Kick-off: open-source walking humanoid

School workshops and robotics clubs ask us for a small two-legged humanoid robot that they can build, program and mend themselves. Drawings and files will be free; we supply about 50 a year as kits. Builders have ordinary workshop machines and hand tools, and no made piece may be longer than 200 mm.

What it must do:
- Walk on a flat, level indoor floor in steps of at least 30 mm, lifting each foot clear, and stand on either foot.
- Wave, and press with each hand at 1 N, at least 240 mm from the shoulder. The hands need not grip.
- See ahead, and look at least 70° to either side.
- Run for 20 minutes at a mean of 50 W.

Limits:
- It is stored standing in a locker 900 mm high, 350 mm wide and 250 mm deep.
- Mass 2.4 kg, ready to run. Pupils lift it.
- Dry rooms, 10 to 30 °C.
- It will fall over. A backward fall must not land on the switch or the electronics, and a broken piece must be replaceable by itself.
- One switch, reached from behind, cuts all power.
- Any motor can be changed with hand tools, and the computer's memory card without tools.

It must take what clubs already own:
- Three-cell lithium packs, 11.1 V and 2.2 Ah, 78 x 34.6 x 30.6 mm, with XT60 sockets.
- A single-board computer of 85 x 56 mm, with M2.5 holes at 58 x 49 mm, on 5 V. Its microSD card stands 2.5 mm out of one short end.

Price aim: bought parts and material for one robot at no more than €700. Clubs pay this out of a year's budget, so it weighs as much as the mass does.

Layout, number of joints, materials, processes and suppliers are open. Please come back with a layout, and a plain verdict on each point above.

The designer's answer:

Walking decides this robot, so I start with one leg on the floor. At 2.4 kg the weight is 23.5 N. My count of the finished design comes to 2.85 kg, so I size the joints for 28 N.

**Getting the weight over one foot**

The usual leg has six joints, with a sideways roll at the hip. I leave the hip roll out. It would cost two more motors of 59 g each with their horns, plus their holders, against a mass limit and a price that are both tight. Five remain: hip pitch, thigh yaw, knee, ankle pitch and ankle roll. With three joints in each arm and one in the neck, that makes 17.

Without hip roll the robot bends the standing knee and rolls both ankles by 8.5°, soles flat, with that side's arm held out. The leg centres are 127 mm apart, so the standing leg must shorten by 127 x tan 8.5° = 19 mm. Its shin then leans about 30°, and the knee stands 138 x sin 30° = 69 mm ahead of the ankle. If the torso leans forward until the weight falls midway, knee and ankle each hold 34.5 mm x 28 N = 0.97 N m.

That picks the motor. A bus servo of 45.2 x 24.7 x 35 mm contains gears, encoder and driver. Its 7.4 V winding lasts at 0.63 N m, too little even at 2.4 kg (0.81 N m). The 12 V winding, run straight from the pack, gives about 0.98 N m lasting and 2.7 N m at stall. All ten leg joints get it. The margin is almost nil, so steps stay short. Even so, at the start of the second step the shin leans 31°, which asks 35.7 mm x 28 N = 1.00 N m, more than the motor's lasting torque. The loads must be worked out pose by pose, and the walk changed where they stay too high.

**Joints that don't hang on a spline**

On one leg the weight also bends the joints sideways. At the hip, 395 mm up the bent leg from the roll axis, the offset is 395 x sin 8.5° = 58 mm, or 1.6 N m. A link on the horn alone would put that through a 5.9 mm spline. So each leg pitch joint has a fork 45.5 mm wide inside. One cheek is screwed to the horn; the other runs on a 3 x 7 x 3 ball bearing opposite. About 47 mm apart, they share the moment as a pair of 34 N. The bearing turns on a shoulder screw in a small turned steel post, pressed into the servo's holder. Ankle roll and elbow use the same arrangement.

Thigh yaw can't have a fork, because its axis runs along the leg. There the moment is about 46 mm x 28 N = 1.3 N m; I take 1.4 N m. A tube under the hip fork therefore carries two thin 30 x 37 x 4 mm bearings, 20 mm apart, and the thigh hangs on them by a cap. Each sees 1.4 / 0.02 = 70 N, against 950 N static. The horn sits inside the tube, and a sleeve with two dogs brings only torque down to the cap.

The roll servo lies across the ankle, tail outward. The foot bracket's base is sunk in the sole, so that the servo can tilt 25° over it. The rubber pad is 150 mm long but only 46 mm wide.

**Arms, head and torso**

The arms carry themselves and 1 N. With an arm level, allowing 260 g at mid-length, the shoulder needs 2.55 N x 0.135 m + 1 N x 0.27 m = 0.61 N m. The 7.4 V winding's 0.63 N m covers that only if the 260 g is right. Neck, shoulders and elbows use it, in the same case as the legs. The forearm twist has a compact servo, as the large one doesn't fit there. Shoulder, neck and forearm hang on their horns alone. A plain ball makes the hand, and a USB webcam on the neck servo is the head; it brings its own housing.

The worst load on an arm is a push on the hand with the elbow bent. The shoulder servo gives way at 1.9 N m / 0.0727 m = 26 N, which twists the upper arm by 26 x 0.197 = 5.1 N m. The upper arm therefore grips the elbow servo's tail between ribs.

The torso is a stack: pelvis plate, four standoffs, deck, four posts, shoulder plate. Four M4 x 60 screws from below draw pelvis, standoffs, deck and posts together. The battery lies on the pelvis under a strap and the computer on the deck. The computer's underside is 2 mm above the deck, so the card slides out with 0.8 mm to spare. Pelvis and deck run back to 98 mm behind the hips, 7 mm beyond the bus board and about 4 mm beyond the rocker switch. The switch's bracket and a pillar tie the two plates together there.

**Thirty-five shapes, fifty robots**

Moulding loses on price. Even at €2,000 a mould, 50 robots carry €40 a shape, and 35 shapes make €1,400. Bent sheet gives brackets, but not pockets that hold a servo by its sides. Filament printing costs only material and time, and a club can reprint one broken piece. ABS stands the motors' warmth better than PLA. The two long plates are PETG, because in ABS their corners would tend to lift from the bed.

Printing asks for layers that follow the load. Forks lie on their profile, so that no seam crosses a corner, and most holders are built so that each layer runs round the servo. Walls are mostly 1.2 to 2.8 mm, with braced windows. Bearing and post seats are reamed; the yaw tube, cap and driver are finished by machining. The pads are laser-cut rubber, and the bus board is a two-layer circuit board.

**Power and leads**

Ten leg servos draw 25 A at stall. The others draw 5 x 2.5 + 2 x 1.5 = 15.5 A, through a 20 A converter to 7.4 V. A second converter makes 5 V for the computer. Two fused leads run through the two poles of one rocker switch, so it cuts everything. Each servo has its own 3 A fuse and its own lead, and the two voltages have different plugs at the bus board. The leads run down the backs of the links and are tied to each one they pass, so every joint keeps its own loop.

**Building it**

The frame is stacked first. In a holder or fork the inserts, small bearings and pivot posts go in before the servo. Each leg is built downward on the bench and screwed under the pelvis. Electronics follow, then shoulder plate with head, and the arms last. For service a leg comes off by four screws, five plugs and a cable tie, once the converter's tray above it is out of the way. The yaw servo is the slow one: thigh and hip fork come off, and the driver must be drawn out of its press fit.

**Against the brief**

- Locker: size met, 778 mm high, 307 mm wide, 180 mm deep. Standing there by itself: missed, as the robot sags with the power off and must be hung or propped. A stand that holds it up by the pelvis must join the kit, for the locker and for every switching-off, or it may topple onto a pupil. Its shape has to be worked out to fit the locker together with the robot, and it adds to the price.
- Longest made piece: met on the robot, 179 mm. The stand must reach the pelvis, 500 mm up, with no made piece over 200 mm.
- Ordinary workshop machines: met with a printer, lathe, drill, reamers and soldering iron, but for the laser-cut pads and the circuit board, which the kit must bring.
- Mass: missed. Prints 1.04 kg, bought parts and hardware 1.69 kg, cables about 0.12 kg: 2.85 kg, 19 % over. The 0.45 kg too much is 43 % of the prints, so thinner walls won't cure it. My question to the buyer: may it weigh 2.85 kg, or should joints go, thigh yaw first and neat turning with it, then elbows and forearm twist? Thigh yaw alone saves about 0.25 kg by my estimate, 0.15 kg of it motors and bearings; whether all three are enough must still be worked out.
- Walking and standing on one foot: not shown while knee and ankle may need 1.00 N m of a lasting 0.98 N m; then to be tested. I plan 35 mm steps. I estimate that leg and pelvis give about 3° together and the free foot's outer edge hangs up to 12 mm lower, so it is lifted 25 mm. The pad leaves only 23 mm either side of its middle, so I must also work out where the weight falls on it with that give.
- Hands: waving met on paper, as the shoulder lifts the arm past level, where the arm alone takes 2.55 N x 0.135 m = 0.34 N m of its 0.63 N m, and the elbow swings 90° either way. Reach met, 270 mm. The 1 N isn't shown, as the 0.02 N m to spare hangs on a guessed mass; to be tested with the arm's real mass, and the arm lightened or the shoulder motor made stronger if it falls short.
- Seeing ahead: met, the webcam faces forward above the shoulder plate. Looking round: met, 80° each way against 70°.
- Running time: 24.4 Wh / 50 W = 29 minutes. Met if the mean of 50 W holds, which is to be tested.
- Switch: met, it faces backward and both plus leads pass through it. Backward fall: the guard stands proud of switch and boards; its strength is to be tested. The loops of cable behind neck and shoulders are not guarded, and the robot can land on them: they must be led further in or get a guard of their own.
- Broken pieces and motors: met, but for the yaw servos and what holds them: drawing the driver out with hand tools is to be tested, and it needs threads for a puller if that fails. Card: met, it slides out by hand. Computer: met, on four M2.5 screws at 58 x 49 mm. Pack: met, 78 mm long between stops 78.4 mm apart.
- Dry rooms at 10 to 30 °C: the electronics are open, which dry rooms allow; motor temperature at 30 °C is to be tested.
- €700: not costed. Printing, five-joint legs, one servo size for 15 joints and a stock webcam serve it.

Some weak spots remain. There are no brakes, so the robot sags without power, which stays open until the stand is drawn. The arms can't hang closer than 12° from upright, because the forearms would meet the converter trays. A foot turned outward by about 25° meets the other with its heel, which the controller must prevent. With an elbow bent and the shoulder at stall, I estimate only a tenth of margin in the arm and shoulder plate; that needs a test, and thicker walls or a lower torque limit in the servo if they crack.

I haven't drawn the stand yet, nor taken out any joint, so the model below shows neither. I won't release it to the clubs until the stand is in, the cable loops are safe, the joint loads and the weight's place on the pad are worked out, one robot is costed against the €700, the buyer has answered on the mass and the tests above are passed.

design.py (build123d, millimetres) builds the pieces and their assembly, and ends with product, the parts list, where each made piece names the folder of its shop programs. Its other words: bodies: what moves as one, the first standing still; joins: how the copies of a body hold; joints: a tree, each at 0 in the pose drawn; cables: drawn only; order: each copy with the way it comes from, and how far; show: about six seconds of the product at work; yearly: how many are made in a year; spec: the ratings, loads, sizes and flows of such a product; drives: what moves each axis; tools: tool points with their payload; balances: it walks, flies, swims or balances; tolerances: datums, sizes and fits that matter, by piece. Part 1 of 4:

FILE: design.py
"""Proto-1, an open-source printed biped: 17 bus servos, a webcam for a head, balls for hands.

The robot faces -y; its right side lies at -x. Right-hand pieces are drawn, left-hand ones mirrored.
A joint's own frame has its origin on the axis midway between the fork's cheeks, X toward the horn, Z toward the servo's tail.
"""
import math
from collections import defaultdict
from functools import cache

from build123d import *


O, X, Y, Z = Vector(), Vector(1, 0, 0), Vector(0, 1, 0), Vector(0, 0, 1)

# ---- Skeleton
HIP_X, HIP_Z = 63.5, 452
THIGH_L, SHIN_L, ANKLE_L = 222.5, 138, 59.5  # hip to knee, knee to ankle pitch, ankle pitch to ankle roll
THIGH_LEAN, SHIN_LEAN = 7, 14  # degrees from upright; the knees stand forward
SHOULDER_X, SHOULDER_Z, ARM_SPLAY = 72, 662, 12
ARM_Y = -8.5  # middle plane of the arms
UPPER_ARM_L, FOREARM_OUT = 72.7, 4.3  # shoulder to elbow; the forearm's axis lies this far outside the upper arm's
NECK_Z = 695.6  # top of the neck servo
ROLL_Z = HIP_Z - THIGH_L * math.cos(math.radians(THIGH_LEAN)) - SHIN_L * math.cos(math.radians(SHIN_LEAN)) - ANKLE_L

# ---- Fits and fastenings
FIT, GRIP, LEAD_IN = 0.2, 0.03, 0.5  # play a side in printed seats; what a plug or fuse is tight in its socket; chamfers
M2, M2_5, M3, M4, TAPPING = (2.4, 4.5), (2.7, 5.2), (3.4, 6.2), (4.5, 8), (3.2, 6)  # clearance hole, counterbore
M2_5_FITTED = (2.55, M2_5[1])  # drilled in a jig: the horn screws' shanks carry the torque when the plastic under their heads has set
PILOT = 2.3  # for 2.9 mm tapping screws
INSERT_M2_5, INSERT_M3, INSERT_M4 = (2.5, 3.5, 4), (3, 4, 5.7), (4, 5, 8)  # heat-set inserts: thread, outside, length
INSERT_ROOM = 2  # holes go this much deeper than their inserts
WALL, SKIN, SHELL = 2.4, 1.6, 1.2  # walls that seat something; plain walls of legs and frame; those of arms, trays and covers
BRACE, BRACE_R = 4, 1.5  # the crossed bars in a link's windows, and the corners between them
WINDOW_R = 3  # the corners of a plain window
KEY_W, KEY_H = 6, 1.6  # the rib that locates a screwed joint
ZIP_W, ZIP_T, ZIP_HEAD, ZIP_ROOM = 2.5, 1, (3.6, 4.7, 5), 5.4  # cable tie 2.5 x 100, and the room for its head
ZIP_BAR, ZIP_OFF, ZIP_EAR = (2.4, 4.6), 2.8, 1.2  # the bar that it is drawn round, its distance from a wall, the ears that keep it on
LEAD_D = 1.5  # a bus lead is flat: three cores of 22 AWG
LEG_LEADS = 5  # each servo has a lead of its own
FAN_LEAD_D, FEED_D, POWER_D, MAIN_D, YELLOW_D, CAMERA_D = 1, 1.4, 2.6, 3.4, 3.8, 4  # wire of 26, 22, 16 and 14 AWG; two cores of 20 AWG; USB
BEND, TIGHT_BEND = 3.5, 3.1  # radius of a cable's bend, in diameters; that of the silicone wires round the fuse holders

# ---- Bus servo (STS3215 size), horn, idler and plugs
SERVO_L, SERVO_W, SERVO_H, SERVO_NOSE, SERVO_R = 45.2, 24.7, 35, 10.1, 2
SERVO_TAIL = SERVO_L - SERVO_NOSE
CASE_FACE = 17.2
CASE_BACK = CASE_FACE - SERVO_H
CASE_SCREWS = [(y, z) for z in (8.3, 32.7) for y in (-10.2, 10.2)]  # in the servo's back
CASE_GRIP, CASE_PILOT, IDLER_PILOT = 1.4, (1.5, 6), (2.4, 7.5)  # wall under a case screw's head; the servo's holes for tapping screws
CASE_RING, CASE_BOSS = (20.4, 3), 6  # the recess for the servo's own idler disc, and the boss in it
CASE_BAY = ((11.5, 22), 7)  # along and depth of the bay that its sockets stand in
SPLINE_D, SPLINE_TEETH, SPLINE_TOOTH, SPLINE_OUT, SPLINE_IN = 5.9, 25, 0.3, 4.3, 2  # 25T servo spline
SPLINE_THREAD = 5.8
HORN_D, HORN_T, HORN_HUB, HORN_GAP = 25, 3, 9, 0.5
HORN_PCD, HORN_OUTER_PCD, HORN_GRIP, HORN_EYE = 14, 19, 2.6, 7.4  # four tapped holes, four plain ones; the mate's centre hole
SOCKET_Y, SOCKET_Z, SOCKET_DEPTH = 5.6, 15.5, 11  # two three-pin sockets in the servo's back
PLUG_W, PLUG_T, PLUG_L, PLUG_KEY = 10, 5, 8, 0.8
PLUG_GRIP = PLUG_L + CASE_BAY[1] - SOCKET_DEPTH  # what stands out of the socket
SLOT_W, SLOT_Z, GROOVE_W = 22.4, (11.5, 27.5), 7  # a finger's way to the plug through the holder, and the lead's way out
PLUG_TOP = CASE_BACK + SOCKET_DEPTH - PLUG_L
LANE_X = PLUG_TOP - BEND * LEAD_D  # the leads lie in the holders' slots
BEARING_BORE, BEARING_D, BEARING_W, BEARING_LIP = 3, 7, 3, 6.4  # 683 ball bearing in a reamed seat
IDLER_SEAT, IDLER_NOSE, IDLER_CHAMFER = 8, 4.6, 0.3  # the post is pressed into a reamed seat, from the servo's pocket
IDLER_FLANGE, IDLER_CUP = (9.8, 2), (CASE_BOSS + 0.05, 2.2)  # its flange lies in the servo's recess, and is bored to centre the boss
AXLE_L, AXLE_THREAD, AXLE_HEAD, AXLE_SOCKET = 5, (2, 0.4, 3.8), (5, 1.5), 2.5  # shoulder screw 3 x 5, M2, and its bore in the post
AXLE_D = BEARING_BORE - 0.02  # its ground shoulder
BEARING_SEAT = BEARING_D - 0.03  # the tightest stock reamer; the axle clamps the inner ring to the post, so the fit only locates the bearing
IDLER_D = IDLER_SEAT + 0.07  # twice what seat (H7) and collar (h7) scatter; the flange is shut in between holder and servo

# ---- Holders and forks
HOLDER_W, HOLDER_BACK, HOLDER_NOSE, HOLDER_TAIL, HOLDER_WALL = 30.7, -20.6, 22.5, 48, 2.8
FORK_IN, FORK_OUT, FORK_TOP, FORK_REACH, FORK_BASE, FORK_R = 45.5, 54.5, 21, 45.2, 4.5, 1
FORK_DEPTH = 50  # front to back
FORK_RIM, FORK_HUB, IDLER_HUB = 4, 14.5, 7.5  # the cheeks are hollowed on the inside, between this rim and these hubs
CHEEK_NOTCH = (12.5, 8)  # half width and floor of the notch that uncovers the servo's plug in the idler's cheek
VENT = (26, 34, 4)  # width, length and corner radius of the window that cools a servo
HOLDER_MIDDLE = (HOLDER_BACK + CASE_FACE) / 2
HOLDER_SCREWS = [(HOLDER_MIDDLE + x, y) for x in (-12, 12) for y in (-9, 9)]  # they hang a hip or shoulder holder
BETWEEN_INSERTS, ACROSS_INSERTS = (HOLDER_MIDDLE - 7.5, HOLDER_MIDDLE + 7.5), (-4.5, 4.5)  # hollows
HORN_SEAT = 0.5  # the horn slides home in a groove of this depth
HORN_FACE = FORK_IN / 2 + HORN_SEAT
HORN_STAND = HORN_FACE - CASE_FACE  # from the servo's face to the horn's

# ---- Legs
HIP_FLARE = 4
THIGH_TOP, THIGH_W, THIGH_BOX = 90.5, 45, 92
THIGH_DEPTH = 56  # front to back
YAW_FACE, YAW_BOTTOM, YAW_TOP = 81.4, 84.4, 44.4  # the servo's face and the holder's two ends, below the hip axis
YAW_NOTCH, YAW_SLIT = (8, 65.5, 79.2), (18, 81.3, 82.4)  # width, from, to
YAW_PANEL, YAW_VENT = ((-27.5, 20), (-77, -50)), ((-25, -13), (-73, -54))  # the holder's sides are thinned, and open only beside the motor
# The thigh turns on two 6706 ball bearings round a tube under the hip fork. Heights count from the thigh's top.
THIGH_BEARING, THIGH_BEARINGS_Z = (30, 37, 4), (-0.8, -20.8)  # bore, outside, width; their lower faces
THIGH_SEATS = (THIGH_BEARING[0] + 0.05, THIGH_BEARING[1] - 0.08)  # both are machined, and press
THIGH_SHOULDERS = (32, 35)  # on the tube above the upper inner ring; in the cap between the outer rings
PIVOT_D, PIVOT_BORE, PIVOT_END = 29.6, 25.6, -24.5  # the tube between its seats; the horn goes in through it
SNAP_RING, SNAP_GROOVE, SNAP_GAP = (2.3, 1.5), (29, 1.6), 4  # flat snap ring SW 30 under the lower inner ring: section, groove, gap
CAP_D, CAP_H, CAP_PLUG, CAP_COLLAR, CAP_PAD = 45, 4.2, 12, 4.1, 13  # the plug sits between four pads of thicker wall
CAP_SIZE = (THIGH_W - 2 * CAP_COLLAR, THIGH_DEPTH - 2 * SKIN)  # the room between those pads
CAP_SCREWS, CAP_SEAT = [(y, -7) for y in (-19.5, 19.5)], THIGH_W / 2 - 1.9  # their heads lie sunk in the thigh's sides
BARREL_D, BARREL_END = THIGH_W - 2 * (SKIN + FIT), -30  # the cap's barrel holds both bearings
DRIVER_D, DRIVER_FLATS, DRIVER_TOP = 24.4, 29, THIGH_TOP - YAW_FACE - HORN_STAND  # a sleeve on the horn, inside the tube
DOG_W, DOG_H, DOG_SLOT = 10, 5, 9.94  # its two dogs turn the cap without backlash, by slots that they are pressed into
BARREL_MOUTH = THIGH_BEARING[1] + 2 * FIT
DRIVER_PILOT = BARREL_MOUTH + 0.05  # its rim is pressed into the barrel's mouth, and has flats under the dogs
LEAD_HOLE = (12, 9)  # a plug passes through
LEG_LANE, THIGH_TIES, SHIN_TIE = -13, (-34, -74), -74  # the leads run down the links' backs, and are tied there
THIGH_WINDOWS = [((-23, 23), (-80, -14)), ((-6, 18), (-84, -14))]  # in the sides and the back
SHIN_WINDOWS = [((-20, 20), (-87, -55)), ((-6, 18), (-90, -56))]
SHIN_END = 97.6
SHIN_SCREWS = [(x, y) for x in (-17.5, 17.5) for y in (-20, 20)]
SHIN_BOSS, SHIN_GRIP, SHIN_TONGUE = 10, 2.7, 20  # the joint between knee fork and shin
ROLL_NOSE, ROLL_FRONT = 22.7, 21
ROLL_VENT = ((-10, 14), (-9, 8))  # through both walls at the roll servo's tail
FORK_TIES = (-6.5, 18.5)  # on the hip fork's base: across, for the leads that pass on; back, for the yaw servo's
BRACKET_NOTCH = (10, -2)  # the rear cheek is cut away beyond these, over the roll servo's plug
BRACKET_W, BRACKET_SHOULDER, BRACKET_TOE, BRACKET_BASE, BRACKET_TOE_Z = 46, 12, 38, 4, 15.3
BRACKET_SCREWS = [(x, y) for x in (-16, 16) for y in (-32.7, 32.7)]
SOLE_W, SOLE_TOP, SOLE_SEAT, SOLE_CHAMFER, SOLE_ROUND = 76.4, 11.3, 5.3, 5, 2
SOLE_Y, SOLE_RELIEF, SOLE_GRIP = (-88, 72), 2.9, 2  # length, and the hollow that the roll servo swings into
FOOT_WINDOW = ((-17, 17), (-21, 21))  # through bracket, sole and pad, under the roll servo
PAD_T, PAD_R = 1.5, 3
PAD_HOLE, PAD_Y = 7, (SOLE_Y[0] + SOLE_CHAMFER, SOLE_Y[1] - SOLE_CHAMFER)  # long enough to stand on a slope of 10 degrees

# ---- Arms
ARM_W, ARM_TOP, ARM_END, ARM_FLANGE_D = 40, 21, 54.5, 42
ARM_DEPTH, ARM_BOSS, ARM_FLANGE_T, ARM_SIDE = 40, (26, 7), 4.5, 2  # the sides are thicker for their windows
ARM_LAND = 31.8  # above the elbow axis: a rib on each side holds the servo's tail against a push on the bent arm
ARM_BAND = (3, 7)  # from those ribs upward the sides are thicker, round the corners of the servo's opening: thickness, height
ARM_WINDOW, ARM_TIE = ((-16, 13), (-30, 16)), (-14, -30.5)  # in both sides; the twist servo's lead is tied to the back
SHOULDER_TAIL = 44
ELBOW_TOP, ELBOW_REACH, ELBOW_BASE, ELBOW_END = 22.7, 40.3, 5, 48
ELBOW_DEPTH, ELBOW_GAP, ELBOW_LIP, ELBOW_WAIST = 34, 1, 17.5, 6
TWIST_W, TWIST_Y, TWIST_H = 20, (-9.5, 24.5), 23  # compact bus servo
TWIST_DISC, TWIST_DISC_T = 16, 3
TWIST_PCD, TWIST_SOCKET, TWIST_SCREWS = 12, 13, [(x, y) for x in (-8, 8) for y in (-7.5, 22.5)]
FOREARM_W, FOREARM_L, FOREARM_CAP, FOREARM_EDGE = 23.8, 62.7, 4, 1
FOREARM_DEPTH = 20  # its corners pass the trays at any twist
WRIST_PLUG, WRIST_PLUG_L, WRIST_SCREW = (18.6, 15.6), 14, 7
WRIST = [(19.5, 0), (22.5, 15), (20, 15), (20, 28.3), (21, 28.3), (21, 58.7)]  # diameter, distance from the forearm
WRIST_L, WRIST_BORE, WRIST_HOLES, WRIST_SEAT = WRIST[-1][1], 14, (37.5, 49.7), 8.5
STEM_L, BALL_NECK, BALL_D, BALL_AT = 27, (17, 20.5), 42, 25.2
BALL_ROOF, BALL_BRIDGE = 35, 10  # slope of the cone that closes the ball's hollow, and the flat that it ends in

# ---- Torso
PELVIS_W, PELVIS_Z = 168, (HIP_Z + HOLDER_TAIL, HIP_Z + HOLDER_TAIL + 6)
TORSO_Y, PELVIS_BACK, PELVIS_WING, PELVIS_BODY = (-52, 98), 50, 21, 128  # the pelvis is narrower behind the hips
GUARD_BAR, GUARD_RIB = 6, ((56, 58.5), 4)  # pelvis and deck stand out beyond switch and bus board, and guard them in a fall
PILLAR, TENON = (10, 12), (4, 3)  # the switch's bracket and a pillar tie them together: section; depth and height of a tenon
LEAD_SHAFT, LEAD_AT = ((45.5, 59.5), (34, 45.7)), (52.5, 39)  # a leg's leads drop behind the rear standoff: hole, first lead
PELVIS_WINDOWS = [((-15, 15), (-45, -16)), ((-15, 15), (12, 27)), ((24.5, 39.5), (-46, -15)), ((24.5, 39.5), (13, 33)),
                  ((57.5, 80.5), (-48.5, -24)), ((44, 53), (-35, -24))]  # to save weight
GUARD_WINDOWS = [((-33, 41), (43, TORSO_Y[1] - GUARD_BAR)), ((-58, -39), (54, 73))]  # they leave a rail on each side
POST_X, POST_Y = 48.5, (-45, 26)
POST_AT = [(x, y) for y in POST_Y for x in (-POST_X, POST_X)]
BATTERY_RIB_X, BATTERY_RIB_TOP = (18.9, 21.6), 518
BATTERY_RIB_L = 18  # at both ends of the battery
BATTERY_W, BATTERY_H = 34.6, 30.6
BATTERY_Y, STRAP_Y, STRAP_T = (-48, 30), (-12, 8), 1
BATTERY_STOPS = (5, 8)
BALANCE_SOCKET = ((2, 14.4), 7, (532.6, 536.4))  # across, length, height: JST XH, four pins, for the charger
XT60, XT60_AT, XT60_PITCH = (16, 8.2, 15.6), (12.6, 524.5), 7.2  # length, thickness and width of socket and plug; across, height
FUSE_HOLDER, FUSE_BARREL, FUSE_TOWER = (12, 30, 15), 7, 17  # in-line holder; height of its ends, length of its middle
FUSE_BED, FUSE_Y, FUSE_BED_T = (-17, 7), 60, 3  # the holders lie side by side between two lips on a tongue of the pelvis
FUSE_X, FUSE_TIES = [FUSE_BED[0] + FUSE_HOLDER[0] * k for k in (0.5, 1.5)], [FUSE_Y + way * (FUSE_TOWER + ZIP_W + 1) / 2 for way in (-1, 1)]
FUSE, FUSE_BLADE, FUSE_PITCH = (3.8, 8.8, 10.9), (0.8, 7.5, 2.8), 8.1  # ISO 8820-3 mini blade fuse
STANDOFF_D, STANDOFF_FOOT, STANDOFF_FOOT_Z = 10.5, 12, 514
STANDOFF_SPIGOT, TIE_SEAT, TIE_L = (7.6, 1.6), 508, 60
DECK_W, DECK_Z, DECK_EAR, DECK_BODY, DECK_WAIST = 151.2, (556.5, 560.5), 6.5, 120, 96
POST_W, POST_FOOT, POST_LIP, POST_SINK = 14, (20, 4), (18.5, 3, 6.2), 1.6
POST_HOLLOWS = [(19, 36), (45, 114)]  # from, to: a post is a channel, open at the back
PLATE_W, PLATE_Z, PLATE_Y, PLATE_GRIP = 179, (685, 692.6), (-49, 55), 4
PLATE_SLOT = (52, -33.5, 13)  # room for the arms' corners
PLATE_BAYS = [(14, 22.5, 6), (112, 28, 32)]  # width, start and corner radius: room for the tripod screw and the camera's lead
PLATE_WINDOWS = [((19, 48.5), (-35, 13)), ((16, 41), (-46, -39)), ((56, 86.5), (-46, -36.5)), ((72, 86.5), (29, 43))]  # to save weight
NECK_Y, NECK_BLOCK, NECK_SCREWS = (-47, 22), 10, [(x, y) for x in (-9, 9) for y in (-42.5, 17.5)]
NECK_VENT = ((-14, -5), (-10, 10))  # through the rear wall into the hollow front
RAIL_W, RAIL_T, RAIL_TOP = 105, 2, 608.3
RAIL_WINDOW_X, RAIL_WINDOWS, RAIL_EYE = (-36.4, 20.4), [(573.7, 581.6), (589.8, 597.8)], (32.2, 584.8, 12.6)
RAIL_SCREW_Z = (575, 601)
TRAY_X, TRAY_TOP, TRAY_INNER_TOP, TRAY_SIDE, TRAY_WALL = (-93.3, -32), 516, 518, -89.6, 1.8
TRAY_LEAN = 2.1
TRAY_Y, TRAY_LEDGE, TRAY_RIM, TRAY_BOSS = (-38.6, 15), 2.6, 1.5, 7  # the converter lies on a rim and two bosses, its solder tails free
HOOK_X, HOOK_Z, HOOK_T = (TRAY_X[0], -90.3), 499.6, 1.7
HOOK_L = 14
CONVERTER_W, CONVERTER_Y, PCB_T = 48, (-33, 12), 1.6
CONVERTER_SCREWS = [(3.2, 8), (11, -18)]
CHOKE, CAPACITORS, CAPACITOR = (-10, -21.5, 22, 16.3), [(-1.5, -4.5), (12, -4.5)], (13, 20)
TERMINALS, TERMINAL = [(-16, 7.5), (-5, 7.5), (7, -28.5)], (10, 8, 6)  # the input and two outputs
SOLDER_TAIL = (1.2, 1.8, 5)  # diameter, length and pitch under the bought boards
SWITCH_Y = 88  # its panel
SWITCH_Z, SWITCH_FRAME, SWITCH_FRAME_Z, SWITCH_PANEL, SWITCH_DEPTH = 536, 26, (520.3, 552.6), 2, 12
SWITCH_RIM, SWITCH_CUT, SWITCH_BODY, SWITCH_TILT = (31, 25, 2.2), (28.5, 22), 17, 8  # KCD4 rocker switch
SWITCH_TABS, SWITCH_TAB = [(x, y) for x in (-5, 5) for y in (-5.5, 5.5)], (0.8, 6.3, 9)
SLEEVE = (5, 8.5, 11)  # heat-shrink over a tab and the wire that is soldered to it
SWITCH_SCREWS, SWITCH_GRIP = [(x - POST_X, SWITCH_Y - SWITCH_DEPTH / 2) for x in (-7, 7)], 3
GUARD_SCREWS = [(way * POST_X, SWITCH_Y - (TENON[0] + PILLAR[1]) / 2) for way in (-1, 1)]  # in front of the tenons
PILOT_DEPTH = 12  # for a screw 13 long through 2 or 3 mm
COMPUTER, COMPUTER_AT = (85, 56), (0, -9.5, 562.5)
CARD, CARD_OUT, CARD_HOLDER = (15, 11, 1), 2.5, (13, 12, 1.4)  # microSD; what stands out of the board; its holder underneath
COMPUTER_HOLES = [(x, y) for x in (-39, 19) for y in (-24.5, 24.5)]  # Raspberry Pi 4: 58 x 49, M2.5, 3.5 from the card's end
PORTS_X, NETWORK, USB_STACKS, USB_STACK = 44.5, (21.3, -17.8, 16, 13.5), (1, 19), (17.5, 13.2, 16)  # its sockets face the left arm
USB_A, USB_Z = (12.2, 4.7, 9), (4, 12.5)  # USB type A
SMALL_SOCKETS, SMALL_SOCKET = (-31.3, -16.5, -3), (8, 3.2)  # power and two screens, along the front edge
HEADER_AT, HEADER, HEADER_PINS = (-10, 24.5), (51, 5, 2.5), (49, 3.2, 6)  # 2 x 20 pins at 2.54
HEADER_PLUG_Z, HEADER_HOOD = (9.6, 15.6), 12  # the plug's hood overhangs the board's rear edge
CHIPS = ((-34, 28), (-20, 22), 1)
COOLER_X, COOLER_Y, COOLER_BASE, FINS, FIN_PITCH, FIN_T, FIN_H = (-35.5, 22), (-21, 3), 6, 9, 8.1, 1.6, 23.6
SHROUD_W, SHROUD_Y, SHROUD_Z = 74, (-20, 20), (FIN_H, FIN_H + 2.2)
FAN_D, FAN_H, FAN_HUB, FAN_HUB_H, FAN_BLADES = 38, 6.2, 14, 7.4, 7
BUS, BUS_AT, BUS_R = ((-54, 54), (-16, 38)), (0, 53, DECK_Z[1] + 3), 2  # the servo bus board
BUS_NOTCH = (41.5, -4)  # the front corners are cut away for the leads
BUS_HOLES, BUS_RESTS = [(x, y) for x in (-37, 37) for y in (-12, 34.2)], [(0, -1), (-12, 32), (12, 32)]
LEG_PORTS = [(49.6 - 6.2 * k, 23) for k in range(LEG_LEADS)]  # 11.1 V, Molex SPOX, on each side: hip, yaw, knee, ankle, roll
ARM_PORT, ARM_PITCH, NECK_PORT = (10.8, 23), 6, (0, 33)  # 7.4 V, Molex Micro-Fit, which no leg's plug enters: one for an arm's three leads
BUS_LEG_INLET, BUS_ARM_INLET = (-47, 7.5, 6.35), (-16, 6, 5.08)  # screw terminals: place and pitch
BUS_FEED, BUS_SERIAL = (36, 8), (0, -11.5)  # plugs of the computer's converter and of its ribbon

# ---- Head
NECK_SEAT = NECK_Z + HORN_STAND  # the neck horn's face
DISC_D, DISC_Z = 42, (NECK_SEAT - 4, NECK_SEAT + 0.8)
MOUNT_W, MOUNT_Y, MOUNT_TOP = 30, (-14, 37), NECK_SEAT + 11.2
MOUNT_LIP = (4, MOUNT_TOP + 3.6)
TRIPOD_Y, TRIPOD_D, TRIPOD_L, TRIPOD_PITCH, TRIPOD_HOLE = 29, 6.35, 9.5, 1.27, (6.8, 12)  # 1/4-20 UNC x 3/8
TRIPOD_GRIP, TRIPOD_SOCKET = TRIPOD_L - 4.5, 6.5  # ISO 1222: the screw stands out 4.5, and sockets are 5.5 deep or more
CLIP_HEEL = 12.7
CLIP_W, CAMERA_W, CAMERA_Z, CAMERA_ROUND = 60, 94.6, (737.7, 778.3), 8
CAMERA_Y, CLIP_LEAN = (-16, 16), 5
FACE_W, FACE_Z, LENS_RING, LENS_D = 88, (742.7, 771.8), (27, 24.5), 17.6
LENS_Z = sum(FACE_Z) / 2


# ---------------------------------------------------------------- Features

def span(size, centre=0):
    return centre - size / 2, centre + size / 2


def wider(ends, by):
    return ends[0] - by, ends[1] + by


def circle_of_four(diameter, start=45):
    return [(diameter / 2 * math.cos(a), diameter / 2 * math.sin(a)) for a in (math.radians(start + 90 * k) for k in range(4))]


def block(xs, ys, zs, mode=Mode.ADD):
    """A cuboid between two values on each axis."""
    with Locations((min(xs), min(ys), min(zs))):
        Box(*(abs(b - a) for a, b in (xs, ys, zs)), align=Align.MIN, mode=mode)


def pocket(xs, ys, zs):
    block(xs, ys, zs, Mode.SUBTRACT)


def windows(plane, areas, depth, radius=WINDOW_R):
    """Pockets with round corners, from a plane along its normal."""
    with BuildSketch(plane) as sketch:
        for us, vs in areas:
            with Locations((sum(us) / 2, sum(vs) / 2)):
                RectangleRounded(abs(us[1] - us[0]), abs(vs[1] - vs[0]), radius)
    extrude(sketch.sketch, amount=depth, mode=Mode.SUBTRACT)


def braced_window(plane, area, depth):
    """A window with two crossed bars, from a plane along its normal."""
    (left, right), (low, high) = area
    with BuildSketch(plane) as sketch:
        with Locations(((left + right) / 2, (low + high) / 2)):
            Rectangle(right - left, high - low)
            for way in (-1, 1):
                Rectangle(right - left + high - low, BRACE, rotation=way * math.degrees(math.atan2(high - low, right - left)), mode=Mode.SUBTRACT)
        fillet(sketch.vertices(), BRACE_R)
    extrude(sketch.sketch, amount=depth, mode=Mode.SUBTRACT)


def both_sides(areas):
    return list({(tuple(sorted(way * x for x in xs)), ys): None for xs, ys in areas for way in (-1, 1)})


def bosses(points, way, d, length, mode=Mode.ADD):
    with Locations(*[Plane(p, z_dir=way).location for p in points]):
        Cylinder(d / 2, length, align=(Align.CENTER, Align.CENTER, Align.MIN), mode=mode)


def holes(points, way, d, depth, lead_in=0):
    bosses(points, way, d, depth, Mode.SUBTRACT)
    if lead_in:
        with Locations(*[Plane(p, z_dir=way).location for p in points]):
            Cone(d / 2 + lead_in, d / 2, lead_in, align=(Align.CENTER, Align.CENTER, Align.MIN), mode=Mode.SUBTRACT)


def screw_holes(seats, way, size, grip, counterbore=0):
    """Clearance holes from the heads' seats onward, and counterbores back from them."""
    holes(seats, way, size[0], grip)
    if counterbore:
        holes(seats, -way, size[1], counterbore)


def insert_holes(mouths, way, insert):
    holes(mouths, way, insert[1], insert[2] + INSERT_ROOM)


def mirrored(piece):
    with BuildPart() as left:
        add(mirror(piece, Plane.YZ, mode=Mode.PRIVATE))
    return left.part


@cache
def servo_room(radius):
    """The servo's pocket, with a lead-in at its mouth. Its corners are round where a push on the bent arm twists the servo in it."""
    with BuildPart() as room:
        for start, depth, taper in ((CASE_BACK, SERVO_H, 0), (CASE_FACE - LEAD_IN, LEAD_IN, -45)):
            with BuildSketch(Plane.YZ.offset(start)) as sketch:
                with Locations((0, SERVO_L / 2 - SERVO_NOSE)):
                    Rectangle(SERVO_W + 2 * FIT, SERVO_L + 2 * FIT)
                if radius:
                    fillet(sketch.vertices(), radius)
            extrude(amount=depth, taper=taper)
    return room.part


def case_screw_holes(screws=CASE_SCREWS, counterbore=HOLDER_WALL):
    screw_holes([(CASE_BACK - CASE_GRIP, y, z) for y, z in screws], X, M2, CASE_GRIP, counterbore)


def servo_seat(screws=CASE_SCREWS, counterbore=HOLDER_WALL, radius=0):
    add(servo_room(radius), mode=Mode.SUBTRACT)
    case_screw_holes(screws, counterbore)


def plug_slot(ys=span(SLOT_W), zs=SLOT_Z):
    pocket((HOLDER_BACK, CASE_BACK), ys, zs)


ZIP_X = (LEAD_D / 2, LEAD_D / 2 + ZIP_BAR[0])


def zip_frame(origin, along, toward=X):
    """A cable tie's frame: origin amid the leads, Y along them, X toward the bar that they are tied to."""
    return Plane(origin, x_dir=toward, z_dir=toward.cross(along)).location


def zip_tab(frame):
    """The bar stands out of a wall, with ears at its end."""
    with Locations(frame):
        block(ZIP_X, (-ZIP_OFF - SKIN, ZIP_W), span(ZIP_BAR[1]))
        block(ZIP_X, (ZIP_W, ZIP_W + ZIP_EAR), span(ZIP_BAR[1] + 2 * ZIP_T))


def zip_eye(frame):
    """The bar lies in a wall between two slots, with room behind it for the tie's head."""
    across, along = span(ZIP_BAR[1] + 2 * (ZIP_T + 1)), span(ZIP_ROOM)
    with Locations(frame):
        pocket((-ZIP_X[0] - ZIP_T, ZIP_X[1]), span(ZIP_W + 1), across)
        block(ZIP_X, along, span(ZIP_BAR[1]))
        pocket((ZIP_X[1], ZIP_X[1] + ZIP_HEAD[0] + FIT), along, across)


def exit_frame(way=1, wall=HOLDER_W / 2):
    return zip_frame((LANE_X, way * (wall + ZIP_OFF), SOCKET_Z), way * Y)


def lead_exit(way=1, wall=HOLDER_W / 2):
    """A groove takes the lead from the plug's slot to a tab on the holder's wall at +Y (1) or -Y (-1)."""
    pocket((HOLDER_BACK, LANE_X + ZIP_X[0]), (0, way * wall), span(GROOVE_W, SOCKET_Z))
    zip_tab(exit_frame(way, wall))


def idler_seat():
    holes([(CASE_BACK, 0, 0)], -X, IDLER_SEAT, HOLDER_WALL, IDLER_CHAMFER)


def wall_relief(way, wall):
    """Thins the holder's wall at +Y (1) or -Y (-1) from inside, between two lands for the servo."""
    pocket((CASE_BACK + FORK_RIM, CASE_FACE), (way * (HOLDER_W / 2 - wall), 0), span(VENT[1], SERVO_L / 2 - SERVO_NOSE))


@cache
def vent_room():
    with BuildPart() as room:
        with BuildSketch(Plane.XZ.offset(-SERVO_W / 2)):
            with Locations((0, SERVO_L / 2 - SERVO_NOSE)):
                RectangleRounded(*VENT)
        extrude(amount=-HOLDER_W / 4)
    return room.part


def vents(*ways):
    """Windows in the holder's walls at +Y (1) or -Y (-1)."""
    for way in ways:
        add(vent_room().rotate(Axis.Z, 90 - 90 * way), mode=Mode.SUBTRACT)


def holder_mouths(z):
    return [(x, y, z) for x, y in HOLDER_SCREWS]


def pitch_holder(top, back=HOLDER_W / 2):
    """The holder of a hip, knee or ankle servo, from its nose up to the link above; its lead leaves at the back, beside a braced vent."""
    block((HOLDER_BACK, CASE_FACE), span(HOLDER_W), (-HOLDER_NOSE, top))
    servo_seat()
    idler_seat()
    plug_slot()
    lead_exit(wall=back)
    pocket((HOLDER_BACK + SHELL, CASE_FACE), span(HOLDER_W - 2 * SHELL), (SHELL - HOLDER_NOSE, -SERVO_NOSE - FIT - SKIN))


def holder_vent(axis_z):
    braced_window(Plane.XZ.offset(-HOLDER_W / 2), (span(VENT[0]), span(VENT[1], axis_z + SERVO_L / 2 - SERVO_NOSE)), HOLDER_WALL + FIT)


def link_holder(floor):
    """The holder under a thigh or shin; the box's floor is open above it."""
    pitch_holder(floor)
    wall_relief(-1, SKIN)
    pocket((CASE_BACK, CASE_FACE - SKIN), span(SERVO_W + 2 * FIT), (SERVO_TAIL + FIT + SKIN, floor + WALL))


def cheek_holes():
    """A fork's seats: a groove and four screws for the horn, and the idler's bearing opposite."""
    holes([(FORK_IN / 2, 0, 0)], X, HORN_D + 2 * FIT, HORN_SEAT)
    pocket((FORK_IN / 2, HORN_FACE), span(HORN_D + 2 * FIT), (0, FORK_TOP))
    holes([(FORK_IN / 2, 0, 0)], X, HORN_EYE, FORK_BASE)
    screw_holes([(HORN_FACE + HORN_GRIP, y, z) for y, z in circle_of_four(HORN_PCD)], -X, M2_5_FITTED, HORN_GRIP, HORN_GRIP)
    holes([(-FORK_IN / 2, 0, 0)], -X, BEARING_SEAT, BEARING_W, IDLER_CHAMFER)
    holes([(-FORK_IN / 2, 0, 0)], -X, BEARING_LIP, FORK_BASE)


def fork(ys, reach=FORK_REACH, base=FORK_BASE, notch=span(2 * CHEEK_NOTCH[0])):
    """A U that opens upward, with filleted corners and a lead-in at the cheeks' tips."""
    with BuildSketch(Plane.XZ.offset(-ys[1])) as profile:
        with Locations((0, -reach)):
            Rectangle(FORK_OUT, reach + FORK_TOP, align=(Align.CENTER, Align.MIN))
        with Locations((0, base - reach)):
            RectangleRounded(FORK_IN, 2 * reach, FORK_R, align=(Align.CENTER, Align.MIN), mode=Mode.SUBTRACT)
        chamfer(profile.vertices().group_by(Axis.Y)[-1].sort_by(Axis.X)[1:3], LEAD_IN)
    extrude(profile.sketch, amount=ys[1] - ys[0])
    top = FORK_TOP - FORK_RIM if ys[1] - ys[0] >= FORK_DEPTH else -FORK_HUB
    with BuildSketch(Plane.YZ) as horn_side:
        with Locations((ys[0] + FORK_RIM, base + FORK_RIM - reach)):
            RectangleRounded(ys[1] - ys[0] - 2 * FORK_RIM, top + reach - base - FORK_RIM, 2, align=Align.MIN)
        with Locations((0, FORK_TOP)):
            SlotCenterToCenter(2 * FORK_TOP, 2 * FORK_HUB - FIT, rotation=90, mode=Mode.SUBTRACT)
    extrude(horn_side.sketch, amount=FORK_OUT / 2 - SKIN, mode=Mode.SUBTRACT)
    with BuildSketch(Plane.YZ) as idler_side:
        with Locations((ys[0] + FORK_RIM, base + FORK_RIM - reach)):
            RectangleRounded(ys[1] - ys[0] - 2 * FORK_RIM, CHEEK_NOTCH[1] + reach - base - 2 * FORK_RIM, 2, align=Align.MIN)
        Circle(IDLER_HUB, mode=Mode.SUBTRACT)
        fillet(idler_side.vertices().sort_by_distance(O)[:2], FORK_R)
    extrude(idler_side.sketch, amount=SKIN - FORK_OUT / 2, mode=Mode.SUBTRACT)
    for start, high in ((FORK_IN / 2, -FORK_HUB), (-FORK_OUT / 2, -IDLER_HUB - 1)):  # windows under the hubs
        plane, area = Plane.YZ.offset(start), (wider(ys, -FORK_RIM), (base + FORK_RIM - reach, high))
        if ys[1] - ys[0] > ELBOW_DEPTH:
            braced_window(plane, area, FORK_BASE)
        else:
            windows(plane, [area], FORK_BASE, 2)
    with BuildSketch(Plane.XZ.offset(-notch[1])) as opening:
        inside, outside, floor = -FORK_IN / 2, -FORK_OUT / 2, CHEEK_NOTCH[1]
        Polygon((outside, floor), (inside - LEAD_IN, floor), (inside, floor - LEAD_IN), (inside, FORK_TOP), (outside, FORK_TOP), align=None)
    extrude(opening.sketch, amount=notch[1] - notch[0], mode=Mode.SUBTRACT)
    cheek_holes()


def spline_section(grow=0):
    with BuildSketch() as star:
        radii = (SPLINE_D / 2 + grow, SPLINE_D / 2 + grow - SPLINE_TOOTH)
        angles = [k * math.pi / SPLINE_TEETH for k in range(2 * SPLINE_TEETH)]
        Polygon(*[(radii[k % 2] * math.cos(a), radii[k % 2] * math.sin(a)) for k, a in enumerate(angles)], align=None)
    return star.sketch


def tube(depth, zs, areas):
    """A leg's box, open at the top, with braced windows in its sides and back."""
    block(span(THIGH_W), span(depth), zs)
    pocket(span(THIGH_W - 2 * SKIN), span(depth - 2 * SKIN), (zs[0] + WALL, zs[1]))
    braced_window(Plane.YZ.offset(-THIGH_W / 2), areas[0], THIGH_W)
    braced_window(Plane.XZ.offset(-depth / 2), areas[1], SKIN)


def back_zip(x, depth, z):
    """For leads that run down a link's back."""
    return zip_frame((x, depth / 2 + LEAD_D / 2, z), -Z, -Y)


def joint_frame(origin, horn, tail):
    return Plane(origin, x_dir=horn, z_dir=tail).location


YAW = joint_frame((0, 0, CASE_FACE - YAW_FACE), -Z, -Y)  # in the hip fork
THIGH_KNEE, SHIN_ANKLE = Pos(0, 0, THIGH_TOP - THIGH_L), Pos(0, 0, -SHIN_L)  # in the thigh and the shin
ROLL = joint_frame((0, 0, -ANKLE_L), -Y, -X)  # in the ankle fork
FOOT_FORK = joint_frame(O, -Y, Z)  # in the foot bracket
ELBOW = Pos(-FOREARM_OUT, 0, -UPPER_ARM_L)  # in the upper arm
SHOULDER_Y = ARM_DEPTH / 2 - HORN_SEAT + HORN_FACE  # the shoulder joint's origin behind the arm's middle plane
SHOULDER = joint_frame((-SHOULDER_X, ARM_Y + SHOULDER_Y, SHOULDER_Z), -Y, -Z)
SHOULDER_NOSE = PLATE_Z[0] - SHOULDER_Z
NECK = joint_frame((0, 0, NECK_Z - CASE_FACE), Z, -Y)
YAW_LEAD = (SOCKET_Y, FORK_TIES[1], FORK_BASE - FORK_REACH + LEAD_D / 2)  # where the lead is tied, in the hip fork
ROLL_LEAD = (LANE_X, 4, SERVO_TAIL + FIT + WALL + ZIP_ROOM / 2)  # in the roll joint's frame
TWIST_HALF, TWIST_BACK = TWIST_W / 2 + FIT + SKIN, TWIST_Y[1] + FIT + WALL
TWIST_LEAD = (-TWIST_HALF - ZIP_OFF, TWIST_BACK + LEAD_D / 2, TWIST_SOCKET - ELBOW_END)  # in the elbow fork
YAW_ZIP, ROLL_ZIP, TWIST_ZIP = zip_frame(YAW_LEAD, Y, -Z), zip_frame(ROLL_LEAD, Z), zip_frame(TWIST_LEAD, -X, -Y)
LEG_ZIPS = [zip_frame((way * LEAD_AT[0], LEAD_AT[1] + (LEG_LEADS - 1) * LEAD_D, PELVIS_Z[1] + ZIP_OFF), Z, Y) for way in (-1, 1)]
FORK_LEAD = (FORK_TIES[0], FORK_DEPTH / 2 + LEAD_D / 2, FORK_BASE - FORK_REACH - ZIP_BAR[1] / 2)  # along the rear edge of the hip fork's base
FORK_ZIP, THIGH_ZIPS = zip_frame(FORK_LEAD, -X, -Y), [back_zip(LEG_LANE, THIGH_DEPTH, z) for z in THIGH_TIES]
SHIN_ZIP, ARM_ZIP = back_zip(LEG_LANE, FORK_DEPTH, SHIN_TIE), back_zip(ARM_TIE[0], ARM_DEPTH, ARM_TIE[1])
SNAP_Z = THIGH_BEARINGS_Z[1] - SNAP_GROOVE[1]  # the groove's lower flank


# ---------------------------------------------------------------- Printed pieces: legs

@cache
def make_right_hip_holder():
    """Origin on the hip axis. Open in front, where the servo shows; the back wall has a deep rim for it."""
    with BuildPart() as holder:
        with BuildSketch(Plane.YZ.offset(HOLDER_BACK)):
            front, lip, back = -HOLDER_W / 2, 1 - HIP_FLARE - HOLDER_W / 2, HOLDER_W / 2 + HIP_FLARE
            Polygon((back, -HOLDER_NOSE), (back, HOLDER_TAIL), (lip, HOLDER_TAIL), (lip, HOLDER_TAIL - 1),
                    (front, HOLDER_TAIL - HIP_FLARE), (front, -HOLDER_NOSE), align=None)
            with Locations((0, HOLDER_TAIL)):
                Rectangle(KEY_W, 2 * KEY_H)
        extrude(amount=CASE_FACE - HOLDER_BACK)
        pitch_holder(HOLDER_TAIL, back)
        holder_vent(0)
        pocket((CASE_BACK, CASE_FACE), (-HOLDER_W, 0), (-SERVO_NOSE - FIT, SERVO_TAIL + FIT))
        pocket((CASE_BACK + SKIN, CASE_FACE - HOLDER_WALL), (HOLDER_W / 2, HOLDER_W), (WALL - HOLDER_NOSE, SERVO_TAIL))
        pocket(BETWEEN_INSERTS, (SKIN - HOLDER_W / 2, HOLDER_W), (SERVO_TAIL + FIT + SKIN, HOLDER_TAIL - SKIN))
        pocket((CASE_BACK, CASE_FACE), ACROSS_INSERTS, (SERVO_TAIL + FIT + SKIN, HOLDER_TAIL - SKIN))
        insert_holes(holder_mouths(HOLDER_TAIL), -Z, INSERT_M3)
    return holder.part


def make_left_hip_holder():
    return mirrored(make_right_hip_holder())


@cache
def make_right_hip_fork():
    """Origin on the hip axis. The yaw servo slides in from behind, tail first; the tube under it is the thigh's axle."""
    front, back = -SERVO_TAIL - FIT - HOLDER_WALL, FORK_DEPTH / 2
    inner, room = span(SERVO_W + 2 * FIT), (-YAW_FACE - FIT, SERVO_H - YAW_FACE)
    with BuildPart() as hip:
        fork(span(FORK_DEPTH), notch=(FORK_RIM - back, back))
        block(span(HOLDER_W), (front, back), (-YAW_BOTTOM, -YAW_TOP))
        with BuildSketch(Plane.XZ):
            seat, waist, shoulder, groove = THIGH_SEATS[0] / 2, PIVOT_D / 2, THIGH_SHOULDERS[0] / 2, SNAP_GROOVE[0] / 2
            (upper, lower), width, root = THIGH_BEARINGS_Z, THIGH_BEARING[2], THIGH_TOP - YAW_BOTTOM
            with Locations((0, -THIGH_TOP)):
                Polygon((0, PIVOT_END), (seat - LEAD_IN, PIVOT_END), (seat, PIVOT_END + LEAD_IN), (seat, SNAP_Z), (groove, SNAP_Z), (groove, lower),
                        (seat, lower), (seat, lower + width), (waist, lower + width + 1), (waist, upper - 1), (seat, upper), (seat, upper + width),
                        (shoulder, upper + width), (shoulder, root), (0, root), align=None)
        revolve(axis=Axis.Z)
        pocket(inner, (-SERVO_TAIL - FIT, back), room)
        with BuildSketch(Plane.XZ.offset(LEAD_IN - back)) as mouth:
            with Locations((0, sum(room) / 2)):
                Rectangle(inner[1] - inner[0], room[1] - room[0])
        extrude(mouth.sketch, amount=-LEAD_IN, taper=-45, mode=Mode.SUBTRACT)
        holes([(0, 0, PIVOT_END - THIGH_TOP)], Z, PIVOT_BORE, room[0] + THIGH_TOP - PIVOT_END, IDLER_CHAMFER)
        pocket(span(SPLINE_D + 1), (0, back), (-YAW_FACE - SPLINE_OUT - LEAD_IN, room[0]))  # the spline's way in
        with Locations(YAW):
            case_screw_holes(counterbore=2 * FORK_BASE)
            pocket((CASE_BACK - 2 * FORK_BASE, CASE_BACK), span(SLOT_W), (SLOT_Z[0], back - WALL))
        for way in (-1, 1):
            windows(Plane.YZ.offset(way * HOLDER_W / 2), [YAW_PANEL], way * (SKIN - HOLDER_WALL))
        windows(Plane.YZ.offset(-HOLDER_W / 2), [YAW_VENT], HOLDER_W)
        zip_eye(YAW_ZIP)
        zip_eye(FORK_ZIP)
        pocket((HOLDER_W / 2 - YAW_NOTCH[0], HOLDER_W / 2), (front, front + YAW_NOTCH[0]), (-YAW_NOTCH[2], -YAW_NOTCH[1]))
        pocket((-HOLDER_W / 2, YAW_SLIT[0] - HOLDER_W / 2), (front, front + 1), (-YAW_SLIT[2], -YAW_SLIT[1]))
    return hip.part


def make_left_hip_fork():
    return mirrored(make_right_hip_fork())

def make_thigh_cap():
    """Origin in the middle of the thigh's top. Its two bearings, 20 mm apart, take the leg's weight and bending moment."""
    (upper, lower), width = THIGH_BEARINGS_Z, THIGH_BEARING[2]
    seat, shoulder, free = THIGH_SEATS[1] / 2, THIGH_SHOULDERS[1] / 2, BARREL_MOUTH / 2
    side, end = CAP_SIZE[0] / 2 - FIT, CAP_SIZE[1] / 2 - FIT
    with BuildPart() as cap:
        with BuildSketch():  # a lug for each insert
            with GridLocations(2 * side - INSERT_M3[2] - INSERT_ROOM - 1, end + CAP_PAD + WALL, 2, 2):
                Rectangle(INSERT_M3[2] + INSERT_ROOM + 1, end - CAP_PAD - WALL)
        extrude(amount=-CAP_PLUG)
        chamfer([edge for face in cap.faces().group_by(Axis.Z)[0] for edge in face.edges()], LEAD_IN)
        block(span(2 * side), span(2 * end), (-SHELL, 0))
        bosses([O], Z, CAP_D, CAP_H)
        bosses([O], -Z, BARREL_D, -BARREL_END)
        chamfer(cap.faces().sort_by(Axis.Z)[0].edges(), LEAD_IN)
        with BuildSketch(Plane.XZ):
            Polygon((0, BARREL_END), (free, BARREL_END), (free, lower - 1), (seat, lower), (seat, lower + width), (shoulder, lower + width),
                    (shoulder, lower + width + SKIN), (free, lower + width + 2 * SKIN), (free, upper - 2 * SKIN), (shoulder, upper - SKIN),
                    (shoulder, upper), (seat, upper), (seat, CAP_H - LEAD_IN), (seat + LEAD_IN, CAP_H), (0, CAP_H), align=None)
        revolve(axis=Axis.Z, mode=Mode.SUBTRACT)
        pocket(span(DOG_SLOT), span(CAP_D), (BARREL_END, PIVOT_END))
        for way in (-1, 1):
            insert_holes([(way * side, y, z) for y, z in CAP_SCREWS], -way * X, INSERT_M3)
    return cap.part


def make_yaw_driver():
    """Origin in the middle of the thigh's top. Screwed tight to the horn, it brings the torque down through the tube."""
    with BuildPart() as driver:
        with BuildSketch(Plane.XY.offset(BARREL_END)):
            Circle(DRIVER_PILOT / 2)
            Rectangle(BARREL_D, DRIVER_FLATS, mode=Mode.INTERSECT)
            Rectangle(DOG_W, BARREL_D)
            Circle(BARREL_D / 2, mode=Mode.INTERSECT)
        extrude(amount=DOG_H)
        chamfer(driver.faces().sort_by(Axis.Z)[-1].edges(), IDLER_CHAMFER)
        bosses([(0, 0, BARREL_END)], Z, DRIVER_D, DRIVER_TOP - BARREL_END)
        chamfer(driver.faces().sort_by(Axis.Z)[-1].edges(), LEAD_IN)
        holes([(0, 0, BARREL_END)], Z, DRIVER_D - 2 * SKIN, DRIVER_TOP - HORN_GRIP - BARREL_END)
        holes([(0, 0, DRIVER_TOP)], -Z, HORN_EYE, HORN_GRIP)
        holes([(x, y, DRIVER_TOP) for x, y in circle_of_four(HORN_PCD)], -Z, M2_5_FITTED[0], HORN_GRIP)
    return driver.part


@cache
def make_right_thigh():
    """Origin in the middle of its top."""
    with BuildPart() as thigh:
        tube(THIGH_DEPTH, (-THIGH_BOX, 0), THIGH_WINDOWS)
        for way in (-1, 1):
            for end in (-1, 1):
                block((way * CAP_SIZE[0] / 2, way * THIGH_W / 2), (end * CAP_PAD, end * THIGH_DEPTH / 2), (-CAP_PLUG, 0))
            screw_holes([(way * CAP_SEAT, y, z) for y, z in CAP_SCREWS], -way * X, M3, CAP_COLLAR, CAP_COLLAR)
        with Locations(THIGH_KNEE):
            link_holder(THIGH_L - THIGH_TOP - THIGH_BOX)
        holder_vent(THIGH_TOP - THIGH_L)
        for frame in THIGH_ZIPS:
            zip_eye(frame)
    return thigh.part


def make_left_thigh():
    return mirrored(make_right_thigh())


def make_knee_fork():
    """Origin on the knee axis; the same piece on both legs."""
    with BuildPart() as knee:
        fork(span(FORK_DEPTH))
        screw_holes([(x, y, SHIN_GRIP - FORK_REACH) for x, y in SHIN_SCREWS], -Z, M3, SHIN_GRIP, FORK_BASE)
        hollow = (-FORK_REACH, FORK_BASE - SKIN - FORK_REACH)  # the shin's tongues stand in its ends
        pocket(span(SHIN_TONGUE + 2 * FIT), span(FORK_DEPTH - 2 * (SKIN - FIT)), hollow)
        pocket(span(2 * SHIN_SCREWS[-1][0]), span(2 * SHIN_SCREWS[-1][1] - SHIN_BOSS), hollow)
    return knee.part


@cache
def make_right_shin():
    """Origin on the knee axis."""
    with BuildPart() as shin:
        tube(FORK_DEPTH, (-SHIN_END, -FORK_REACH), SHIN_WINDOWS)
        for x, y in SHIN_SCREWS:
            block(span(SHIN_BOSS, x), span(SHIN_BOSS, y), (-FORK_REACH - SHIN_BOSS, -FORK_REACH))
        for way in (-1, 1):  # two tongues locate the fork
            block(span(SHIN_TONGUE), (way * (FORK_DEPTH / 2 - SKIN), way * (FORK_DEPTH / 2 - 2 * SKIN)), span(2 * KEY_H, -FORK_REACH))
        chamfer([edge for face in shin.faces().group_by(Axis.Z)[-1] for edge in face.edges()], LEAD_IN)
        insert_holes([(x, y, -FORK_REACH) for x, y in SHIN_SCREWS], -Z, INSERT_M3)
        with Locations(SHIN_ANKLE):
            link_holder(SHIN_L - SHIN_END)
        holder_vent(-SHIN_L)
        zip_eye(SHIN_ZIP)
    return shin.part


def make_left_shin():
    return mirrored(make_right_shin())


@cache
def make_right_ankle_fork():
    """Origin on the ankle's pitch axis. The roll servo goes in from below and back onto its idler post; it lies across, horn in front, tail outward."""
    below, room = (-HOLDER_W / 2, SERVO_W / 2 + FIT), (CASE_BACK, ROLL_FRONT - SKIN)
    seat, ceiling = wider((-SERVO_NOSE, SERVO_TAIL), FIT), ANKLE_L - FORK_REACH + FORK_BASE - WALL
    with BuildPart() as ankle:
        fork((-ROLL_FRONT, -HOLDER_BACK), notch=(FORK_RIM - ROLL_FRONT, -HOLDER_BACK))
        with Locations(ROLL):
            block((HOLDER_BACK, ROLL_FRONT), span(HOLDER_W), (-ROLL_NOSE, HOLDER_TAIL))
            pocket(room, below, seat)
            pocket(room, (below[0], below[0] + LEAD_IN), wider(seat, LEAD_IN))
            for zs in ((SHELL - ROLL_NOSE, seat[0] - SKIN), (seat[1] + SKIN, HOLDER_TAIL - SHELL)):
                pocket(room, (below[0], HOLDER_W / 2 - SHELL), zs)
            pocket((HOLDER_BACK + SHELL, CASE_BACK), (below[0], HOLDER_W / 2 - SHELL), (SHELL - ROLL_NOSE, seat[0] - SKIN))
            pocket(wider(room, -WALL), (0, ceiling), (seat[0] + WALL, FORK_IN / 2 - FORK_RIM))  # the fork's base is hollow over the servo
            pocket((CASE_FACE, ROLL_FRONT), (below[0], 0), span(HORN_D + 2 * FIT))  # the way up for post and spline
            holes([(ROLL_FRONT, 0, 0)], -X, HORN_D + 1, SKIN)
            case_screw_holes()
            idler_seat()
            plug_slot()
            pocket((HOLDER_BACK, LANE_X + ZIP_X[0]), span(ZIP_BAR[1], ROLL_LEAD[1]), (SOCKET_Z, HOLDER_TAIL))
            zip_eye(ROLL_ZIP)
        windows(Plane(ROLL).offset(SERVO_TAIL), [ROLL_VENT], HOLDER_TAIL - SERVO_TAIL)
    return ankle.part


def make_left_ankle_fork():
    return mirrored(make_right_ankle_fork())


def make_foot_bracket():
    """Origin on the roll axis. Its base lies sunk in the sole, so that the roll servo can tilt over it."""
    under = SOLE_SEAT - ROLL_Z
    with BuildPart() as bracket:
        for start in (FORK_IN / 2, -FORK_OUT / 2):
            with BuildSketch(Plane.XZ.offset(start)):
                with Locations((0, under)):
                    Rectangle(BRACKET_W, BRACKET_SHOULDER - under, align=(Align.CENTER, Align.MIN))
                Circle(FORK_TOP)
            extrude(amount=(FORK_OUT - FORK_IN) / 2)
        block(span(BRACKET_W), span(2 * BRACKET_TOE), (under, BRACKET_TOE_Z - ROLL_Z))
        pocket(span(BRACKET_W), span(FORK_IN), (under + BRACKET_BASE, 0))
        pocket(span(BRACKET_W), (FORK_IN / 2, FORK_OUT / 2), (IDLER_HUB, FORK_TOP))
        for way in (-1, 1):
            pocket((way * BRACKET_NOTCH[0], way * BRACKET_W / 2), (FORK_IN / 2, FORK_OUT / 2), (BRACKET_NOTCH[1], FORK_TOP))
        with BuildSketch(Plane.XZ) as hollow:  # the cheeks are hollowed on the inside, round their hubs
            with Locations((0, under + BRACKET_BASE + WALL)):
                RectangleRounded(BRACKET_W - 2 * FORK_RIM, BRACKET_NOTCH[1] - FORK_RIM - WALL - BRACKET_BASE - under, 2, align=(Align.CENTER, Align.MIN))
            Circle(FORK_HUB, mode=Mode.SUBTRACT)
        extrude(hollow.sketch, amount=FORK_OUT / 2 - SKIN, both=True, mode=Mode.SUBTRACT)
        windows(Plane.XY.offset(under), [FOOT_WINDOW], BRACKET_BASE)
        with Locations(FOOT_FORK):
            cheek_holes()
        toes = [(span(2 * (BRACKET_SCREWS[-1][0] - INSERT_M3[1])), (way * FORK_OUT / 2, way * (BRACKET_TOE - SHELL))) for way in (-1, 1)]
        windows(Plane.XY.offset(under), toes, BRACKET_TOE_Z - SOLE_SEAT - SHELL, 2)
        insert_holes([(x, y, under) for x, y in BRACKET_SCREWS], Z, INSERT_M3)
    return bracket.part


def make_sole():
    """Origin on the floor under the ankle. Toe and heel are ribbed underneath, over the pad's middle and edges."""
    relief, ends = wider((-ROLL_FRONT, -HOLDER_BACK), 1), wider(SOLE_Y, -SOLE_CHAMFER - SHELL)
    lanes, seat = ((SHELL / 2, BRACKET_W / 2 - SHELL), (BRACKET_W / 2, SOLE_W / 2 - SHELL)), BRACKET_TOE + FIT + SKIN
    with BuildPart() as sole:
        with BuildSketch(Plane.YZ) as side:
            with Locations((SOLE_Y[0], PAD_T)):
                Rectangle(SOLE_Y[1] - SOLE_Y[0], SOLE_TOP - PAD_T, align=Align.MIN)
            chamfer(side.vertices().group_by(Axis.Y)[0], SOLE_CHAMFER)
            fillet(side.vertices().group_by(Axis.Y)[-1], SOLE_ROUND)
        extrude(amount=SOLE_W / 2, both=True)
        pocket(span(BRACKET_W + 2 * FIT), span(2 * (BRACKET_TOE + FIT)), (SOLE_SEAT, SOLE_TOP))
        for way in (-1, 1):
            pocket((way * (BRACKET_W / 2 + FIT), way * SOLE_W / 2), relief, (SOLE_RELIEF, SOLE_TOP))
        cells = [(xs, ys) for xs in lanes for ys in ((ends[0], -seat), (seat, ends[1]))]
        flanks = [((BRACKET_W / 2 + FIT + SKIN, SOLE_W / 2 - SHELL), ys)
                  for ys in ((SKIN - seat, relief[0] - SHELL), (relief[1] + SHELL, seat - SKIN))]
        windows(Plane.XY.offset(PAD_T), both_sides(cells + flanks), SOLE_TOP - PAD_T - SHELL, 1.5)
        windows(Plane.XY, [FOOT_WINDOW], SOLE_SEAT)
        screw_holes([(x, y, SOLE_SEAT - SOLE_GRIP) for x, y in BRACKET_SCREWS], Z, M3, SOLE_GRIP, SOLE_SEAT)
    return sole.part


def make_sole_pad():
    with BuildPart() as pad:
        with BuildSketch():
            with Locations((0, sum(PAD_Y) / 2)):
                RectangleRounded(BRACKET_W, PAD_Y[1] - PAD_Y[0], PAD_R)
            with Locations(*BRACKET_SCREWS):
                Circle(PAD_HOLE / 2, mode=Mode.SUBTRACT)
        extrude(amount=PAD_T)
        windows(Plane.XY, [FOOT_WINDOW], PAD_T)
    return pad.part


# ---------------------------------------------------------------- Printed pieces: arms

def make_shoulder_holder():
    """In the joint's frame; it hangs by its nose. The same piece on both sides."""
    with BuildPart() as holder:
        block((HOLDER_BACK, CASE_FACE), span(HOLDER_W), (-SHOULDER_NOSE, SHOULDER_TAIL))
        block((HOLDER_BACK, CASE_FACE), span(KEY_W), (-SHOULDER_NOSE - KEY_H, -SHOULDER_NOSE))
        servo_seat(radius=SERVO_R)
        plug_slot()
        for way in (-1, 1):
            vents(way)
            lead_exit(way)
        pocket((CASE_BACK, CASE_FACE), span(HOLDER_W), (SERVO_TAIL + FIT + SKIN, SHOULDER_TAIL))  # room for the elbow, bent right back
        for xs, ys in ((BETWEEN_INSERTS, span(HOLDER_W)), ((HOLDER_BACK, CASE_FACE - SHELL), ACROSS_INSERTS)):
            pocket(xs, ys, (SKIN - SHOULDER_NOSE, -SERVO_NOSE - FIT - SKIN))
        insert_holes(holder_mouths(-SHOULDER_NOSE), Z, INSERT_M3)
    return holder.part


ARM_HORN_SCREWS = [(x, ARM_DEPTH / 2 - HORN_SEAT, z) for x, z in circle_of_four(HORN_OUTER_PCD, 0)]
